**Kick-off: one-hand pruning shears**

Our garden range has no everyday pruner. Home gardeners want one tool for green shoots and stems, and they return cheap ones that crush the stem, work loose or rust. We plan 100,000 a year.

What it must do:
- Cut live growth cleanly, without crushing the part that stays on the plant. Most stems are under 10 mm; it must also take soft green stems of 20 mm.
- Survive a strong hand's full squeeze, 300 N at mid-palm, without lasting bend.
- Open by itself after each cut. Holding it shut must take no more than 12 N at mid-palm.
- Lock shut for the pocket, worked by the thumb of either hand. Locked, the tips may gape by 3 mm at most.
- Let the owner take up wear at the joint with household tools.
- Give a sure hold in wet hands.
- Last 50,000 cuts in rain, sap and soil.

Limits: 240 mm long when shut, 320 g.

Cost: 5 euros ex works, packed, for a shelf price near 15 euros. Spend the money on the cut and the joint, and save on part count and tooling.

We are a hand-tool maker with our own press shop, injection moulding, machining, forge, heat treatment, grinding and assembly. Regular suppliers cover die casting, aluminium extrusion, turned parts, wire and strip forming, cold heading, plating, powder coating, wooden handles and standard fasteners.

## Design

**What the hand and the stem ask for**

1. **Load cases.** With 240 mm to spend, I put mid-palm 100 mm from the pivot. A full squeeze is then 300 N × 100 mm = 30 N·m on each half.
   - A 20 mm stem lies about 48 mm out: 30,000 / 48 = 625 N on the wood.
   - A thin, hard twig at 25 mm meets 1,200 N. The pivot then carries 1,200 + 300 = 1,500 N, the case I size it for.

2. **Bypass jaws, not an anvil.** An anvil blade presses the stem against a flat and bruises the side that stays on the plant. A convex blade sliding past a concave hook cuts a short length at a time and leaves that side clean.

3. **A 40° swing.** At 40° the two edges stand about 20 mm apart some 43 mm from the pivot, so a 20 mm stem settles just beyond, with its centre about 48 mm out. At 30° that gap is about 13 mm and the stem slides toward the tips. At 50° the grips would stand about 129 mm apart at mid-palm; at 40° it is 114 mm, already a long reach. Using the spare length to move the palm to 123 mm would raise the force to 769 N, but would open the grips to 133 mm.

**Two halves that carry everything**

4. **One forging per side.** Two blanked 6 mm plates are cheaper, but their handles lie 6 mm apart in depth, so a squeeze also twists the jaws. Cast handles with a screwed-on blade add parts and machined seats, where the brief asks me to save on part count. A drop forging forms jaw, neck, spring stud, latch lug and tang in one piece. Its neck rises to be centred on the rubbing plane, so both hand forces act in one plane.

5. **One steel, one handle shape.** Both halves are 42CrMo4, tempered to about 32 HRC and induction hardened only at the jaws: about 54 HRC at the blade's edge and 46 at the hook. Apart from the latch's boss, the two forgings have the same shape from neck to tang, so one grip fits both. The dies need 7° of draft, and the jaw faces get 1 mm of stock for milling.

6. **Edges that press where they cross.** Both plates are 6 mm thick at the pivot; the blade thins to about 2.4 mm at its tip. It is bevelled on its outer face only, at 18° with a 23° honed edge, so the wood pushes it toward the hook. Ahead of the pivot area the hook touches the blade only on a land along its edge. That land rises 0.16 mm toward the tip, to keep the crossing point closed.

**A joint that the owner can reset**

7. **Screwed pivot.** A plain rivet is cheaper but cannot be reset. The bolt turns into the tapped hook half until the blade just swings, and an M6 nylon-insert nut locks it. Its 7.9 mm shoulder runs in the blade's 8 mm bore and ends 0.4 mm short of the hook, so the thread sets the play, not a ground length. The spanners are 13 and 10 mm.

8. **Bolt strength.** The twig load acts about 4.1 mm from the first engaged thread: 1,500 × 4.1 / 10.7 mm³ = 575 MPa at the thread root. Class 10.9 yields at 940 MPa, so the bolt is cold headed from 23MnB4 and hardened. This covers yield only: fatigue at the notched thread root over 50,000 cuts must be worked out before release, and the thread enlarged if it falls short.

**Opening, stopping and locking**

9. **Coil spring between the handles.** It has 1.2 mm stainless wire, 12 mm outside and 10 active coils, which gives about 1.44 N/mm. Shut, it goes from 51 mm free to 30 mm: 21 × 1.44 = 30.2 N. At 29 mm from the pivot that is 30.2 × 29 / 100 = 8.8 N at the palm. With two closed ends it comes solid near 14 mm. Pips 10.2 mm across hold its 9.6 mm bore on the studs.

10. **Stops.** The studs' milled ends meet inside the spring as the closing stop, at 300 × 100 / 29 = 1,030 N under a full squeeze. The grips stay at least 12 mm apart. For opening I rely on the spring alone; a pin and groove would cost two more operations and a part.

11. **Latch between the handles.** A sliding catch on one face suits one thumb only. A folded stirrup on the blade half has an ear 2 mm proud of each grip face, so either thumb can swing it. Its bow enters a notch in the hook half and carries 30 × 29 / 43 = 20 N. The notch is undercut, so the spring draws the bow further in. Parked, the stirrup pinches its boss and sits behind a 0.25 mm step.

**A hold for wet hands**

12. **Hard body, soft pad.** A polypropylene body takes the tang, and a TPE pad 1.5 mm thick on its faces, with a thumb horn, takes the hand. Moulding straight onto the tangs means loading forgings into the tool and sealing on forged surfaces. I mould the grips apart and press them on: one set of tools serves both sides, and a bad shot scraps only a grip. Two barbs on each tang snap into windows.

**Making 100,000 a year**

- Halves: drop forge, temper, mill, drill or tap, harden the jaws, tumble, grind, plate. The blade gets black nickel and is honed last; the hook gets nickel.
- Bolt: head, roll the thread, harden, zinc plate.
- Latch: blank and fold 420 stainless strip, then spring temper.
- Latch rivet: head from 304 wire, upset at assembly.
- Spring: coil from hard-drawn 304 wire.
- Grips: two-shot moulding, 200,000 a year.
- Bought complete: the ISO 7040 M6 nut.

**Putting it together**

1. Spring the latch over its boss, insert the rivet and upset its end.
2. Lay the blade half on the hook half.
3. Grease the bolt, run it in until the play is gone, hold it and tighten the nut.
4. With the jaws wide open, twist the spring onto both studs.
5. Latch the jaws shut and press on the warmed grips.

**Check against the brief**

| Target | Verdict |
|---|---|
| Clean cut under 10 mm | To be tested |
| 20 mm soft green stem | It fits; cutting with 625 N is to be tested |
| 300 N, no lasting bend | To be tested; estimated peak 650 MPa against a yield of about 830 |
| Opens itself, 12 N to hold shut | Holding force met, 8.8 N; opening fully against friction and sap is to be tested |
| Lock, 3 mm at the tips | Met: 1.2° of slack × 62 mm = 1.3 mm |
| Either thumb | Met, ears on both faces |
| Play reset with household tools | Met, 13 and 10 mm spanners |
| Sure wet hold | To be tested |
| 50,000 cuts, rain, sap and soil | Open: the bare honed edge rusts in rain unless oiled. The rest is to be tested; spring stress peaks at 8 × 30.2 × 10.8 / (π × 1.2³) × 1.16, about 560 MPa |
| 240 mm shut | Met, about 217 mm |
| 320 g | Met by estimate, 275 g; to be weighed |
| 5 euros | Not costed; parts, assembly, packing and tooling share must be priced before release |

**Weak spots, accepted or open**

- The lever ratio on a 20 mm stem is only 2.1 to 1, so hard wood of that size is out of reach.
- No hard stop limits the opening. Without friction the spring would rest about 2° wider, and the jaws can be pulled wider still.
- Small hands will find 114 mm of open grip long.
- The honed edge is bare steel and rusts in rain unless oiled. This stays open: the blade needs a stainless steel or a coating that covers the honed edge, or the brief must allow oiling by the owner.
- The grip body's wall under the pad is only about 0.8 mm at its mouth, and relies on the tang behind it.

design.py (build123d, millimetres) builds the pieces and their assembly, and ends with product, the parts list, where each made piece names the folder of its shop programs. Its other words: bodies: what moves as one, the first standing still; joins: how the copies of a body hold; joints: a tree, each at 0 in the pose drawn; after: joints that move first; holds_by: the pair that keeps a setting, or hand, or load; stops: copies that meet at the end of a range; springs: their two ends; order: each copy with the way it comes from, and how far; show: about six seconds of the product at work; stands: false if it is held, hung or bolted down; set: formed after fitting; yearly: how many are made in a year; spec: the ratings, loads, sizes and flows of such a product; tolerances: datums, sizes and fits that matter, by piece.

FILE: design.py
"""Forged bypass pruning shears with pressed-on two-component grips, a coil spring and a stirrup latch."""
from functools import cache
from math import cos, radians, sin, tan

from build123d import *


# Both halves are drawn shut and the same way round: pivot at the origin, jaw toward +Y,
# handle on the +X side, rubbing face on Z = 0. Outlines are corners (x, y, radius).
SWING, PIVOT_HEIGHT = 40, 138
FORGE_DRAFT, MOULD_DRAFT = 7, 2
FACE_STOCK = 1  # forged onto each face that is milled

# Jaws
PLATE_T = 6  # at the pivot
BLADE_TAPER, HOOK_TAPER = (16, 4.5), (30, 4)  # from this y, the jaw thins by this angle
SHANK = [(-12.5, -10.5, 2), (-6, -18.6, 2), (7, -19.7, 20), (14.2, -22.5, 2), (17.5, -14.9, 2), (8.3, -7.5, 12)]
BLADE = [(15, 5, 10), (24.5, 46, 44), (-4.5, 65.5, 1.8), (-1.5, 41, 55), (-11.5, 12, 22), (-8, -3, 8), *SHANK]
BLADE_EDGE = [(15, 7.5, 0), (23.5, 44.8, 44), (-7, 63.7, 0)]
BEVEL_ANGLE, BEVEL_LAND, EDGE_ANGLE = 18, 0.2, 23  # on the far side only; the edge is honed after plating
BLADE_FLANK = [(27, -5, 0), (21, 46.5, 44), BLADE_EDGE[-1]]  # forged ahead of the bevel
HOOK_WAIST = [(-19.7, 12, 42), (-10, -3.5, 8)]
HOOK = [(8.3, 5.8, 2), (-6.6, 13.7, 18), (-6.6, 46.6, 46), (7.3, 61.8, 2), (2.5, 65.3, 3), (-19.2, 49.5, 47),
        *HOOK_WAIST, *SHANK]
HOOK_EDGE = [(13, 4.8, 0), (-7.2, 13.2, 16), (-4.6, 46.2, 36), (17, 62, 0)]
HOOK_ANGLE, HOOK_TILT, HOOK_EDGE_Z = 60, (7, -20, 0), -1  # ground tilted, for an edge of 70 to 80 degrees
HOOK_BACK = [(5.5, 70, 0), (-19.2, 48.5, 47), *HOOK_WAIST, (-16.5, -14, 0)]
HOOK_TIP = [(10, 60.8, 0), (-2, 68.5, 0)]
BACK_ANGLE, RIM = 50, 1.4  # the forged slopes begin above a rim
RIDE, RELIEF = (0, -21, 15), 0.7  # the rubbing faces end in an arc behind the pivot
BLADE_PAD = [RIDE, (90, 69, 0), (-90, 69, 0)]
HOOK_PAD = [RIDE, (90, 69, 0), (9.5, 69, 0), (-9.8, 47.8, 49), (-9.8, 12, 3),
            (-26, 5, 0)]  # only a land along the hook's edge touches the blade
SET_FROM, SET_ANGLE = 10, 0.2  # that land rises 0.16 toward the tip, so that the edges press where they cross
NECK_ANGLE, RUN_OUT_AT, RUN_OUT_ANGLE = -30, 16, 22  # the outer face runs out toward the neck
FACED_FROM, FACED_TO = (-45, -19.5), (16.5, 70)  # what is milled and ground, square to the neck

# Handles
STUD_Y, STUD_ROOT_R, STUD_TIP_R, SEAT_X = -29, 3.7, 3.2, 15  # shut, the studs are in line and the seats parallel
SEAT = Pos(SEAT_X, STUD_Y)
NECK = [(30.3, -24.8, 14.5), (10.4, -9.6, 3), (4.6, -18.6, 3), (SEAT_X, -22.7, 2), (SEAT_X, -35.6, 6)]
NOSE_AT, NOSE_R, NOSE_LEAN, NOSE_FILLET = (15.5, -18.6), 5.3, 15, 3  # the neck rises from the shank's inner face
SCOOP_X, SCOOP_R, SCOOP_DEPTH = 11, 8.5, 4  # its faces fall toward the stud
STOP_STOCK = 0.7  # milled off each stud's tip; the two flats meet as the closing stop
PIP_X, PIP_D, PIP_TOP = 11, 4.4, 5.1  # the spring's end coils are twisted on behind the pips
LUG_END = -47
LUG = [(0.6, -38, 4.3), (0.6, LUG_END, 4.3), (15, LUG_END, 2), (19, -32.8, 2), (12, -38, 6)]
NECK_T, LUG_T = 11, 4
TANG_AT, TANG_W, TANG_L, TANG_LEAN, TANG_TAPER = (14.6, -42.4), 8.2, 100, 1.7, 0.8
THIN_FROM, THIN_ANGLE = 12, 1.1  # its faces taper from the bow on
TANG = Pos(TANG_AT) * Rot(Z=TANG_LEAN)
BARBS, BARB_L, BARB_H, BARB_T = (52, 88), 5, 0.8, 3  # snap into windows in the grip's spine
BARB = [(-BARB_H, 0, 0.4), (BARB_H, -2 * BARB_L, 0.4), (2, -2 * BARB_L, 0.4), (2, 0, 0.4)]

# Grips: the flanks curve from the outline up to the flat crown
GRIP = [(9.5, -41.9, 1), (9.3, -48, 10), (7, -57, 30), (13.9, -152.4, 1.5), (26.3, -152.2, 7), (26.8, -131, 100),
        (21.2, -61.5, 15), (34, -54, 2), (32, -51, 2), (23.5, -48, 10), (21.4, -41, 1)]
CROWN = [(11, -43.4, 1), (10.6, -48.5, 10), (8.3, -57, 30), (14.9, -150.6, 1), (20.8, -150.3, 3), (20.3, -131, 100),
         (15.3, -60, 8), (18, -53.5, 2), (18.5, -50.5, 2), (19.3, -47, 4), (18.8, -43, 1.5)]
SPINE = [(8.3, -48, 0.8), (6.1, -56.5, 30), (12.4, -142, 30), (14, -151, 0.8), (16.5, -151, 0.8), (9, -57, 20),
         (11, -48, 0.8)]
SOFT_ZONE = [(40, -41, 0), (18, -49.5, 14), (14, -56.8, 2), (20, -149.3, 0.5), (40, -164, 0)]
CORE = [(9, -45, 5), (7, -57, 20), (10, -152, 5), (24, -152, 7), (24.2, -131, 60), (20, -59, 20),
        (21, -45, 5)]  # carries the soft pad
HORN_Y = -53.4
HORN_FIN = [(16, -49, 2), (16, -63, 2), (27.5, HORN_Y - 2.2, 1.2), (27.5, HORN_Y + 2.2, 1.2)]
KEY_AT, KEY_D = (23.5, -54.3), 3  # the soft pad locks through the fin
DOT_AT, DOT_R = (22.5, HORN_Y, 7.5), 0.6  # a dimple in each side of the horn
GRIP_T, SPINE_T, CORE_T, FIN_T = 15.5, 10, 12.5, 4.5
SOCKET_L, SOCKET_TIGHT, SLOT_PLAY = 107, 0.05, 0.3  # each side, on the tang and round lug and barb
SOCKET_MOUTH = [NECK[0], (8.5, -9.6, 3)]  # flares with the neck, which stops the grip
VENT_D = 2.5  # in the grip's end: steadies the mould's core, and drains the socket

# Pivot: the bolt is screwed into the hook half until the blade just swings, and the nut locks it there
THREAD_D, THREAD_PITCH, BOLT_TIP = 6, 1, 14  # ISO metric M6
BLANK_D = THREAD_D - 0.65 * THREAD_PITCH
CUP_D, CUP_DEPTH = 2.5, 0.4  # in the bolt's end
NUT_AF, NUT_HEX_H, NUT_H, NUT_COLLAR_D, NUT_INSERT_D = 10, 5.2, 7, 9.4, 7.6  # ISO 7040
HEX_R, HEX_CHAMFER = 0.58, 0.07  # of the width across flats
BORE_D, BORE_CHAMFER, BORE_PLAY, END_PLAY = 8, 0.4, 0.1, 0.02  # with room for the bolt's quench and zinc
HEAD_AF, HEAD_H, HEAD_Z = 13, 3.5, -PLATE_T - END_PLAY
TAKE_UP, GREASE_D = 0.4, 7.8  # the shoulder ends short of the hook, over a countersink that holds grease
SHOULDER_D, THREAD_FROM = BORE_D - BORE_PLAY, THREAD_PITCH - TAKE_UP

# Spring: the jaws open as far as it pushes them
WIRE_D, SPRING_D, COILS = 1.2, 12, 10
FREE_LENGTH = 51
FITTED_LENGTH, SPRING_Y = 49, -25.5  # open, the coil bows from seat to seat; it is drawn straight, as coiled

# Latch
RIVET_AT, RIVET_HEAD_D, RIVET_HEAD_H = (5, -42.5), 7, 2.4
RIVET_D, TAIL_D, SET_HEAD_D, SET_HEAD_H = 3.5, 2.5, 4.2, 1.2
RIVET_PLAY, EYE_PLAY, RIVET_END_PLAY = 0.1, 0.2, 0.6  # in the drilled lug, in the punched eyes, under the head
LATCH_L, LATCH_W, EYE_D, LATCH_UP = 13.4, 2.4, 7.6, 35
NUB_R, NUB_ANGLE = 0.6, 50  # on the eyes' rims, each side of the leg
LATCH_T, LATCH_GAP, LATCH_BEND_R, BOSS_D = 1.2, 7, 1.8, 8.4
SPLAY_AT, SPLAY = 5.5, 55  # the legs spread into ears that stand 2 above the grips, for the thumb
PINCH = 4  # degrees that each leg is bent further than it sits, so that the eyes grip the boss
EYE_FLAT, DETENT_AT, DETENT_H, DETENT_R = 2.8, 2.5, 0.25, 1  # parked, the far eye's flat drops behind a step
CHEEK = LATCH_GAP / 2 + LATCH_T
RIVET_HEAD_Z = CHEEK + RIVET_END_PLAY
PARKED, LOCKED, RAISED = -91.5 - LATCH_UP, -7 - LATCH_UP, 9.5  # on the grip, behind the catch, against the spring
LATCH_SLACK = 1.2  # degrees that the jaws open before the catch rests on the latch
CATCH_X, NOTCH_W, NOTCH_Y, UNDERCUT = 5.7, 3, -43, 0.45  # the opening spring draws the bow up into the notch
NOTCH = [(4.3, -51, 0), (CATCH_X + UNDERCUT + NOTCH_W / 2, -46.7, 2), (CATCH_X + NOTCH_W / 2, NOTCH_Y, 0)]


def path(corners, close=False):
    """Lines from corner to corner, each corner rounded to its radius."""
    with BuildLine() as line:
        Polyline([c[:2] for c in corners], close=close)
        for x, y, radius in corners:
            if radius:
                fillet(line.vertices().sort_by_distance((x, y))[0], radius)
    return line.wire()


def outline(corners):
    """The face inside a closed path, looking up."""
    face = Face(path(corners, close=True))
    return face if face.normal_at().Z > 0 else -face


def drafted(face, height, edge_r, angle=FORGE_DRAFT, roof=None):
    """What one die half forms: a face raised with draft, up to a sloping roof if it has one, its top edge rounded."""
    with BuildPart() as part:
        extrude(face, height)
        draft(part.faces().sort_by(Axis.Z)[1:-1], Plane.XY, angle)
        if roof:
            split(bisect_by=Plane(roof), keep=Keep.BOTTOM)
        if edge_r:
            top = part.faces().filter_by(lambda f: f.normal_at().Z > 0.9).edges()
            fillet([edge for edge in top if top.count(edge) == 1], edge_r)
    return part.part


def boss(at, d, height, edge_r):
    return Pos(at) * drafted(Face(Wire.make_circle(d / 2)), height, edge_r)


def slope(edge, angle, z=0, rise=PLATE_T):
    """The metal above a slope that rises from z on the left of an edge."""
    line = Pos(Z=z) * path(edge)
    with BuildPart() as part:
        with BuildSketch(Plane(line @ 0, x_dir=Vector(0, 0, 1).cross(line % 0), z_dir=line % 0)):
            Polygon((-3, 0), (0, 0), (rise / tan(radians(angle)), rise), (-3, rise), align=None)
        sweep(path=line)
    return part.part


def tang_edge(along, side, tight=0):
    """A place on the tang's inner (-1) or outer (1) edge."""
    return TANG * Pos(side * (TANG_W / 2 - tight - along * tan(radians(TANG_TAPER))), -along)


def tang(neck, length, tight=0):
    """The upper half of a neck that runs on, without a step, into a straight tapered tang."""
    ends = (0, -1, 8), (length, -1, 2.5), (length, 1, 2.5), (0, 1, 16)
    corners = [(*tuple(tang_edge(along, side, tight).position)[:2], radius) for along, side, radius in ends]
    roof = TANG * Pos(0, THIN_FROM, NECK_T / 2 - tight) * Rot(X=THIN_ANGLE)
    return drafted(outline(neck + corners), NECK_T / 2, 2, roof=roof)


@cache
def handle():
    """Bowed neck with the spring's seat and stud, latch lug and barbed tang: the same on both forgings."""
    with BuildPart() as fittings:
        stud = Plane(Pos(0, STUD_Y, -STUD_ROOT_R * sin(radians(FORGE_DRAFT))))  # sunk, for draft at the parting
        with BuildSketch(stud):
            with BuildLine():
                side = Polyline((-STOP_STOCK, 0), (SEAT_X + 4, 0), (SEAT_X + 4, STUD_ROOT_R + 1), (SEAT_X - 1, STUD_ROOT_R),
                                (STUD_TIP_R - STOP_STOCK, STUD_TIP_R))
                RadiusArc(side @ 0, side @ 1, STUD_TIP_R)
            make_face()
        revolve(axis=Axis(stud.origin, stud.x_dir))
        split(bisect_by=Plane.XY)
        add(boss((PIP_X, STUD_Y), PIP_D, PIP_TOP, 1.5))
        add(drafted(outline(LUG), LUG_T / 2, 1.5))
        with Locations(*[tang_edge(along, -1) for along in BARBS]):
            add(drafted(outline(BARB), BARB_T / 2, 0))
        mirror(about=Plane.XY)
    with BuildPart() as part:
        add(tang(NECK, TANG_L))
        with Locations((SCOOP_X, STUD_Y, (NECK_T - SCOOP_DEPTH) / 2)):
            Cone(0, SCOOP_R, SCOOP_DEPTH, mode=Mode.SUBTRACT)
        mirror(about=Plane.XY)
        high = NECK_T / 2 + RELIEF + 0.1
        room = outline([(2 * NOSE_R, 0, 0), (NOSE_R, 0, NOSE_FILLET), (NOSE_R - high * tan(radians(NOSE_LEAN)), -high, 1.5),
                        (1, -high, 0), (2 * NOSE_R, -NECK_T, 0)])
        revolve(Pos(*NOSE_AT, RELIEF) * Rot(90, 60) * room, Axis(NOSE_AT, (0, 0, 1)), 180, mode=Mode.SUBTRACT)
        add(fittings.part)
    return part.part


def forging(jaw, taper, pad, slopes):
    """A half as it leaves the dies, with stock on both faces of its plate."""
    with BuildPart() as part:
        roof = Pos(0, taper[0], PLATE_T - RELIEF) * Rot(X=-taper[1])
        add(Pos(Z=RELIEF) * drafted(outline(jaw), PLATE_T + FACE_STOCK - RELIEF, 1, roof=roof))
        run_out = Rot(Z=NECK_ANGLE) * Pos(RUN_OUT_AT, 0, PLATE_T) * Rot(Y=RUN_OUT_ANGLE)
        split(bisect_by=Plane(run_out), keep=Keep.BOTTOM)
        add(slopes, mode=Mode.SUBTRACT)
        with BuildPart(mode=Mode.PRIVATE) as raised:
            add(drafted(outline(jaw), RELIEF + FACE_STOCK, 0))
            add(drafted(outline(pad), PLATE_T, 0), mode=Mode.INTERSECT)
        mirror(raised.part, about=Plane.XY.offset(RELIEF / 2))
        add(handle())
    return part.part


def facing():
    """What mill and grinder take off both faces of a jaw, and off the tip of the stud."""
    with BuildPart() as part:
        with Locations(*[Rot(Z=NECK_ANGLE) * Pos(*FACED_FROM, z) for z in (-2, PLATE_T)]):
            Box(FACED_TO[0] - FACED_FROM[0], FACED_TO[1] - FACED_FROM[1], 2, align=None)
        with Locations((-1, STUD_Y)):
            Box(2, 2 * STUD_TIP_R, 2 * STUD_TIP_R)
    return part.part


def blade_forging():
    with BuildPart() as part:
        add(forging(BLADE, BLADE_TAPER, BLADE_PAD, [slope(BLADE_FLANK, BEVEL_ANGLE, RIM)]))
        latch_boss = boss(RIVET_AT, BOSS_D, LATCH_GAP / 2 + FACE_STOCK, 1)  # the latch turns on its faces
        add(latch_boss)
        mirror(latch_boss, about=Plane.XY)
    return part.part


def hook_forging():
    return forging(HOOK, HOOK_TAPER, HOOK_PAD, [slope(edge, BACK_ANGLE, RIM) for edge in (HOOK_BACK, HOOK_TIP)])


def make_blade_half():
    """Faced and bevelled, with holes for the pivot and the latch rivet, and the latch's parking step."""
    with BuildPart() as part:
        add(blade_forging())
        add([facing(), slope(BLADE_EDGE, BEVEL_ANGLE, BEVEL_LAND)], mode=Mode.SUBTRACT)
        add(slope(BLADE_EDGE, EDGE_ANGLE), mode=Mode.SUBTRACT)
        with Locations(*[(*RIVET_AT, way * (LATCH_GAP / 2 + 1)) for way in (1, -1)]):
            Cylinder(BOSS_D / 2, 2, mode=Mode.SUBTRACT)
        with BuildSketch(Plane.XZ.offset(-RIVET_AT[1])):
            with Locations((RIVET_AT[0] + DETENT_AT + DETENT_R, LATCH_GAP / 2 - DETENT_H)):
                RectangleRounded(BOSS_D + DETENT_R, 3, DETENT_R, align=(Align.MAX, Align.MIN))
        extrude(amount=BOSS_D / 2, both=True, mode=Mode.SUBTRACT)
        with Locations((0, 0, PLATE_T)):
            CounterSinkHole(BORE_D / 2, BORE_D / 2 + BORE_CHAMFER, counter_sink_angle=90)
        with Locations(RIVET_AT):
            Hole((RIVET_D + RIVET_PLAY) / 2)
    return part.part


def make_hook_half():
    """Faced, set and edged, with the pivot's thread and the latch notch."""
    with BuildPart() as part:
        add(hook_forging())
        with BuildPart(mode=Mode.SUBTRACT):
            add(facing())
            with Locations(Rot(Z=NECK_ANGLE) * Pos(FACED_FROM[0], SET_FROM) * Rot(X=-SET_ANGLE)):
                Box(70, 70, 1, align=None, mode=Mode.SUBTRACT)
        add(Rot(*HOOK_TILT).inverse() * slope(HOOK_EDGE, HOOK_ANGLE, HOOK_EDGE_Z, rise=18), mode=Mode.SUBTRACT)
        with BuildSketch():
            SlotArc(path(NOTCH), NOTCH_W)  # turns the lug into the catch
        extrude(amount=NECK_T, both=True, mode=Mode.SUBTRACT)
        with Locations(Rot(X=180)):
            CounterSinkHole(THREAD_D / 2, GREASE_D / 2, counter_sink_angle=90)
    return part.part


@cache
def grip_skin():
    """The outside of a grip, hard body and soft pad together."""
    turns = [radians(a) for a in (4, 25, 46, 67, 88)]
    levels = []
    for t in turns:
        inward = (cos(turns[0]) - cos(t)) / (cos(turns[0]) - cos(turns[-1]))
        upward = (sin(t) - sin(turns[0])) / (sin(turns[-1]) - sin(turns[0]))
        corners = [tuple(a + (b - a) * inward for a, b in zip(*pair)) for pair in zip(GRIP, CROWN)]
        levels.append(Pos(Z=upward * GRIP_T / 2) * outline(corners))
    with BuildPart() as part:
        loft(levels)
        add(drafted(outline(SPINE), SPINE_T / 2, 0.5, MOULD_DRAFT))
        with Locations(DOT_AT):
            Sphere(DOT_R, mode=Mode.SUBTRACT)
        mirror(about=Plane.XY)
    return part.part


@cache
def soft_zone():
    """The room of the second shot: outside the seam, round the core and through its fin."""
    with BuildPart() as part:
        extrude(outline(SOFT_ZONE), GRIP_T)
        add(drafted(outline(CORE), CORE_T / 2, 4, MOULD_DRAFT), mode=Mode.SUBTRACT)
        add(drafted(outline(HORN_FIN), FIN_T / 2, 1, MOULD_DRAFT), mode=Mode.SUBTRACT)
        with Locations(KEY_AT):
            Cone(KEY_D / 2, KEY_D / 2 + FIN_T * tan(radians(MOULD_DRAFT)), FIN_T, align=None)
        mirror(about=Plane.XY)
    return part.part


@cache
def socket():
    """The room in a grip for the tang, with a slot for the lug and a vent at its end."""
    with BuildPart() as part:
        add(tang(SOCKET_MOUTH, SOCKET_L, SOCKET_TIGHT))
        mirror(about=Plane.XY)
        with BuildSketch(Plane.YZ.offset(TANG_AT[0])):
            with Locations((LUG_END - SLOT_PLAY, 0)):
                RectangleRounded(20, LUG_T + 2 * SLOT_PLAY, 1, align=(Align.MIN, Align.CENTER))
        extrude(amount=-TANG_W)
        with Locations(TANG * Pos(Y=-SOCKET_L) * Rot(X=90)):
            Cone(VENT_D / 2 + 0.2, VENT_D / 2 - 0.2, 20)
    return part.part


def windows():
    """The openings in the spine that take the barbs."""
    with BuildPart() as part:
        with BuildSketch(*[tang_edge(along + BARB_L / 2, -1, BARB_H) * Rot(Y=-90) for along in BARBS]):
            RectangleRounded(BARB_T + 2 * SLOT_PLAY, BARB_L + 2 * SLOT_PLAY, 0.5)
        extrude(amount=30, taper=-MOULD_DRAFT)
    return part.part


def make_grip_body():
    with BuildPart() as part:
        add(grip_skin())
        add(soft_zone(), mode=Mode.SUBTRACT)
        add([socket(), windows()], mode=Mode.SUBTRACT)
    return part.part


def make_grip_pad():
    with BuildPart() as part:
        add(grip_skin())
        add(soft_zone(), mode=Mode.INTERSECT)
    return part.part


def hexagon(across, height):
    """A bolt's head or a nut, with its corners chamfered."""
    with BuildPart() as part:
        Cylinder(HEX_R * across, height, align=None)
        chamfer(part.edges().filter_by(GeomType.CIRCLE), HEX_CHAMFER * across)
        with BuildSketch():
            RegularPolygon(across / 2, 6, major_radius=False)
        extrude(amount=height, mode=Mode.INTERSECT)
    return part.part


def make_pivot_bolt():
    """Hexagon head, shoulder for the blade half, thread for the hook half and the nut."""
    with BuildPart() as part:
        add(Pos(Z=HEAD_Z - HEAD_H) * hexagon(HEAD_AF, HEAD_H))
        for d, low, high in ((SHOULDER_D, HEAD_Z, -TAKE_UP), (BLANK_D, -TAKE_UP, THREAD_FROM),
                             (THREAD_D, THREAD_FROM, BOLT_TIP)):
            with Locations((0, 0, low)):
                Cylinder(d / 2, high - low, align=None)
        chamfer(part.edges().sort_by(Axis.Z)[-1], 0.6)
        with Locations((0, 0, BOLT_TIP)):
            Hole(CUP_D / 2, CUP_DEPTH)
    return part.part


def make_lock_nut():
    with BuildPart() as part:
        add(hexagon(NUT_AF, NUT_HEX_H))
        Cylinder(NUT_COLLAR_D / 2, NUT_H, align=None)
        fillet(part.edges().sort_by(Axis.Z)[-1], 0.7)
        with Locations((0, 0, NUT_H)):
            CounterBoreHole(THREAD_D / 2, NUT_INSERT_D / 2, 0.3)  # the nylon ring lies below the rolled collar
    return part.part


def make_spring():
    """The room that the coil takes"""
    with BuildPart() as part:
        Cylinder(SPRING_D / 2, FITTED_LENGTH, align=None)
        Hole(SPRING_D / 2 - WIRE_D)
    return part.part


def latch_line():
    """The middle of the latch's strip, from one eye over both ears to the other."""
    radius, eye, bow = LATCH_BEND_R + LATCH_T / 2, CHEEK - LATCH_T / 2, LATCH_L - LATCH_T / 2
    side = [(-EYE_D, eye, 0), (SPLAY_AT, eye, radius), (bow, eye + (bow - SPLAY_AT) * tan(radians(SPLAY)), radius)]
    return path(side + [(x, -y, r) for x, y, r in reversed(side)])


def make_latch():
    """A spring-tempered stirrup: two eyes on the rivet, two thumb ears, and a bow that swings up behind the catch."""
    line = latch_line()
    with BuildPart() as part:
        with BuildSketch(Plane.XZ):
            with BuildLine():
                add(line.offset_2d(LATCH_T / 2))
            make_face()
        extrude(amount=EYE_D, both=True)
        with BuildSketch():
            Circle(EYE_D / 2)
            Rectangle(2 * LATCH_L, LATCH_W, align=(Align.MIN, Align.CENTER))
            with PolarLocations(EYE_D / 2, 2, -NUB_ANGLE, 4 * NUB_ANGLE):
                Circle(NUB_R)
            on_rim = vertices().filter_by(lambda v: abs(Vector(v).length - EYE_D / 2) < 0.01)
            fillet(on_rim.filter_by_position(Axis.X, 0, EYE_D / 2), NUB_R)
        extrude(amount=LATCH_L, both=True, mode=Mode.INTERSECT)
        with Locations((0, -EYE_FLAT, -CHEEK)):
            Box(EYE_D, EYE_D, LATCH_GAP, align=(Align.CENTER, Align.MAX, Align.CENTER), mode=Mode.SUBTRACT)
        Hole((TAIL_D + EYE_PLAY) / 2)
        Cylinder((RIVET_D + EYE_PLAY) / 2, LATCH_GAP, align=None, mode=Mode.SUBTRACT)
    return part.part

def make_latch_rivet(end_d=SET_HEAD_D):
    """A round-head shoulder rivet whose end is upset to end_d; the shoulder keeps the stirrup from being crushed."""
    with BuildPart() as part:
        with BuildSketch(Plane.XZ):
            with BuildLine():
                shank = Polyline((0, RIVET_HEAD_Z + RIVET_HEAD_H), (0, -CHEEK), (TAIL_D / 2, -CHEEK),
                                 (TAIL_D / 2, -LATCH_GAP / 2), (RIVET_D / 2, -LATCH_GAP / 2),
                                 (RIVET_D / 2, RIVET_HEAD_Z), (RIVET_HEAD_D / 2, RIVET_HEAD_Z))
                TangentArc(shank @ 0, shank @ 1, tangent=(1, 0))
            make_face()
        revolve(axis=Axis.Z)
        with BuildSketch(Plane.XY.offset(-CHEEK)):
            Circle(end_d / 2)
        extrude(amount=-SET_HEAD_H * (SET_HEAD_D / end_d) ** 2)
    return part.part


PIVOT = Pos(Z=PIVOT_HEIGHT) * Rot(X=90)
HOOK_SIDE = PIVOT * Rot(Z=SWING / 2)
BLADE_SIDE = PIVOT * Rot(Z=-SWING / 2) * Rot(Y=180)
RIVET = BLADE_SIDE * Pos(RIVET_AT) * Rot(Y=180) * Rot(Z=LATCH_UP)
SPRING = PIVOT * Pos(-FITTED_LENGTH / 2, SPRING_Y) * Rot(Y=90)

if __name__ == "__main__":
    grip_body, grip_pad = make_grip_body(), make_grip_pad()
    assembly = Compound(children=[
        HOOK_SIDE * make_hook_half(),  # Hook half-1
        BLADE_SIDE * make_blade_half(),  # Blade half-1
        *[side * grip_body for side in (HOOK_SIDE, BLADE_SIDE)],  # Grip body
        *[side * grip_pad for side in (HOOK_SIDE, BLADE_SIDE)],  # Grip pad
        HOOK_SIDE * make_pivot_bolt(),  # Pivot bolt-1
        PIVOT * Pos(Z=PLATE_T) * make_lock_nut(),  # Lock nut-1
        SPRING * make_spring(),  # Spring-1
        RIVET * make_latch(),  # Latch-1
        RIVET * make_latch_rivet(),  # Latch rivet-1
    ])

product = {
    "name": "Bypass pruning shears",
    "yearly": 100000,
    "pieces": {
        "Hook half": {"folder": "hook_half", "material": "alloy steel 42CrMo4", "finish": "nickel", "threads": [
            {"male": False, "d": THREAD_D, "pitch": THREAD_PITCH, "from": [0, 0, 1], "to": [0, 0, PLATE_T]}]},
        "Blade half": {"folder": "blade_half", "material": "alloy steel 42CrMo4", "finish": "blackened steel"},
        "Grip body": {"folder": "grip_body", "material": "PP", "finish": "#3a3b3f plastic"},
        "Grip pad": {"folder": "grip_pad", "material": "TPE", "finish": "#74c214 plastic"},
        "Pivot bolt": {"folder": "pivot_bolt", "material": "bolt steel 23MnB4", "finish": "zinc steel", "threads": [
            {"male": True, "d": THREAD_D, "pitch": THREAD_PITCH, "from": [0, 0, THREAD_FROM], "to": [0, 0, BOLT_TIP]}]},
        "Spring": {"folder": "spring", "material": "stainless steel 304", "finish": "stainless steel"},
        "Latch": {"folder": "latch", "material": "stainless steel 420", "finish": "stainless steel"},
        "Latch rivet": {"folder": "latch_rivet", "material": "stainless steel 304", "finish": "stainless steel", "set": True},
        "Lock nut": {"bought": "ISO7040 M6"},
    },
    "bodies": {
        "hook": ["Hook half-1", "Grip body-1", "Grip pad-1", "Pivot bolt-1", "Lock nut-1"],
        "blade": ["Blade half-1", "Grip body-2", "Grip pad-2"],
        "latch": ["Latch-1", "Latch rivet-1"],
    },
    "joins": [
        ["Grip body-1", "Hook half-1", "snap"], ["Grip pad-1", "Grip body-1", "overmould"],
        ["Grip body-2", "Blade half-1", "snap"], ["Grip pad-2", "Grip body-2", "overmould"],
        ["Latch rivet-1", "Latch-1", "stake"],
    ],
    "joints": [
        {"name": "cut", "type": "hinge", "on": "hook", "moves": "blade", "at": PIVOT.position, "axis": [0, -1, 0],
         "range": [0, SWING], "after": {"latch": PARKED}},
        {"name": "latch", "type": "hinge", "on": "blade", "moves": "latch", "at": RIVET.position, "axis": [0, -1, 0],
         "range": [PARKED, RAISED], "holds_by": ["Latch-1", "Blade half-1"]},
    ],
    "stops": [
        {"joint": "cut", "at": SWING, "between": ["Blade half-1", "Hook half-1"]},
        {"joint": "latch", "at": PARKED, "between": ["Latch-1", "Grip body-2"]},
    ],
    "springs": [{"copy": "Spring-1", "from": ["blade", (BLADE_SIDE * SEAT).position], "to": ["hook", (HOOK_SIDE * SEAT).position]}],
    "order": [
        *[{"group": f"grip {n}", "steps": [
            {"put": [f"Grip body-{n}"]},
            {"put": [f"Grip pad-{n}"], "from": [way, 0, 1], "travel": 30},  # the second shot, moulded in place
        ]} for n, way in ((1, 2), (2, -2))],
        {"group": "blade", "steps": [
            {"put": ["Blade half-1"]},
            {"put": ["Latch-1"], "from": [1, 0, 0], "travel": 20},  # its legs are sprung over the boss
            {"put": ["Latch rivet-1"], "from": [0, -1, 0], "travel": 20},
        ]},
        {"put": ["Hook half-1"]},
        {"put": ["@blade"], "from": [0, 1, 0], "travel": 25},
        {"put": ["Pivot bolt-1"], "from": [0, 1, 0], "travel": 25},  # greased, and run in until the tip rocks under 0.2
        {"put": ["Lock nut-1"], "from": [0, -1, 0], "travel": 15},  # tightened on the hook half while the bolt is held
        {"put": ["Spring-1"], "from": [0, -1, 0], "travel": 25},  # twisted onto each stud with the jaws wide open
        *[{"put": [f"@grip {n}"], "from": -Plane(side * TANG).y_dir, "travel": 110}  # pressed on warm, the jaws latched shut
          for n, side in ((1, HOOK_SIDE), (2, BLADE_SIDE))],
    ],
    "show": [
        {"move": {"latch": PARKED}, "seconds": 0.8},
        {"move": {"cut": SWING}, "seconds": 1},
        {"move": {"cut": 0}, "seconds": 0.6},
        {"move": {"cut": SWING}, "seconds": 1},
        {"move": {"latch": LOCKED}, "seconds": 0.8},
        {"move": {"cut": SWING - LATCH_SLACK}, "seconds": 0.5},
        {"move": {"cut": SWING}, "seconds": 0.3},
        {"move": {"latch": PARKED}, "seconds": 0.6},
        {"move": {"cut": 0}, "seconds": 0.6},
    ],
    "stands": False,
    "spec": {
        "size": [150, None, 200], "grams": 275, "use": "held, outdoor",
        "loads": [{"joint": "cut", "newtons": 300}],  # a hand's full force
    },
    "tolerances": {  # stop flats, rivet hole, catch and bow set the latch's margin; boss and rivet shoulder its end play
        "Blade half": {"datums": [[0, 20, 0], [0, 0, PLATE_T / 2], [*RIVET_AT, 1]], "features": [
            {"at": [0, 0, PLATE_T / 2], "d": BORE_D, "size": "H9", "ra": 1.6},
            {"at": [0, -BORE_D, PLATE_T], "place": 0.05},
            {"at": [*RIVET_AT, 1], "d": RIVET_D + RIVET_PLAY, "size": "H12", "position": 0.2},
            {"at": [0, STUD_Y, 1], "place": 0.08},
            *[{"at": Vector(RIVET_AT) + (0, 2.5, z), "place": 0.1} for z in (LATCH_GAP / 2 - DETENT_H, -LATCH_GAP / 2)]]},
        "Hook half": {"datums": [[0, -BORE_D, 0], [THREAD_D / 2, 0, PLATE_T / 2], [0, STUD_Y, 1]], "features": [
            {"at": [0, STUD_Y, 1], "place": 0.08},
            {"at": [CATCH_X + UNDERCUT / 4, NOTCH_Y - 1, 1], "place": 0.1}]},
        "Pivot bolt": {"general": "ISO 2768-mK", "datums": [[0, 5, HEAD_Z], [0, SHOULDER_D / 2, -1]], "features": [
            {"at": [0, 0, -PLATE_T / 2], "d": SHOULDER_D, "size": "js11"},
            {"at": [0, THREAD_D / 2, -TAKE_UP], "place": 0.15}]},
        "Latch": {"features": [
            {"at": [0, 0, CHEEK - LATCH_T / 2], "d": RIVET_D + EYE_PLAY, "size": "H12"},
            {"at": [0, 0, LATCH_T / 2 - CHEEK], "d": TAIL_D + EYE_PLAY, "size": "H12", "position": 0.3},
            {"at": [LATCH_L - LATCH_T, 0, 0], "place": 0.15}]},
        "Latch rivet": {"general": "ISO 2768-mK", "datums": [[0, 3, RIVET_HEAD_Z], [0, RIVET_D / 2, 0]], "features": [
            {"at": [0, 0, 0], "d": RIVET_D, "size": "h11"},
            {"at": [0, (RIVET_D + TAIL_D) / 4, -LATCH_GAP / 2], "place": 0.15}]},
    },
}
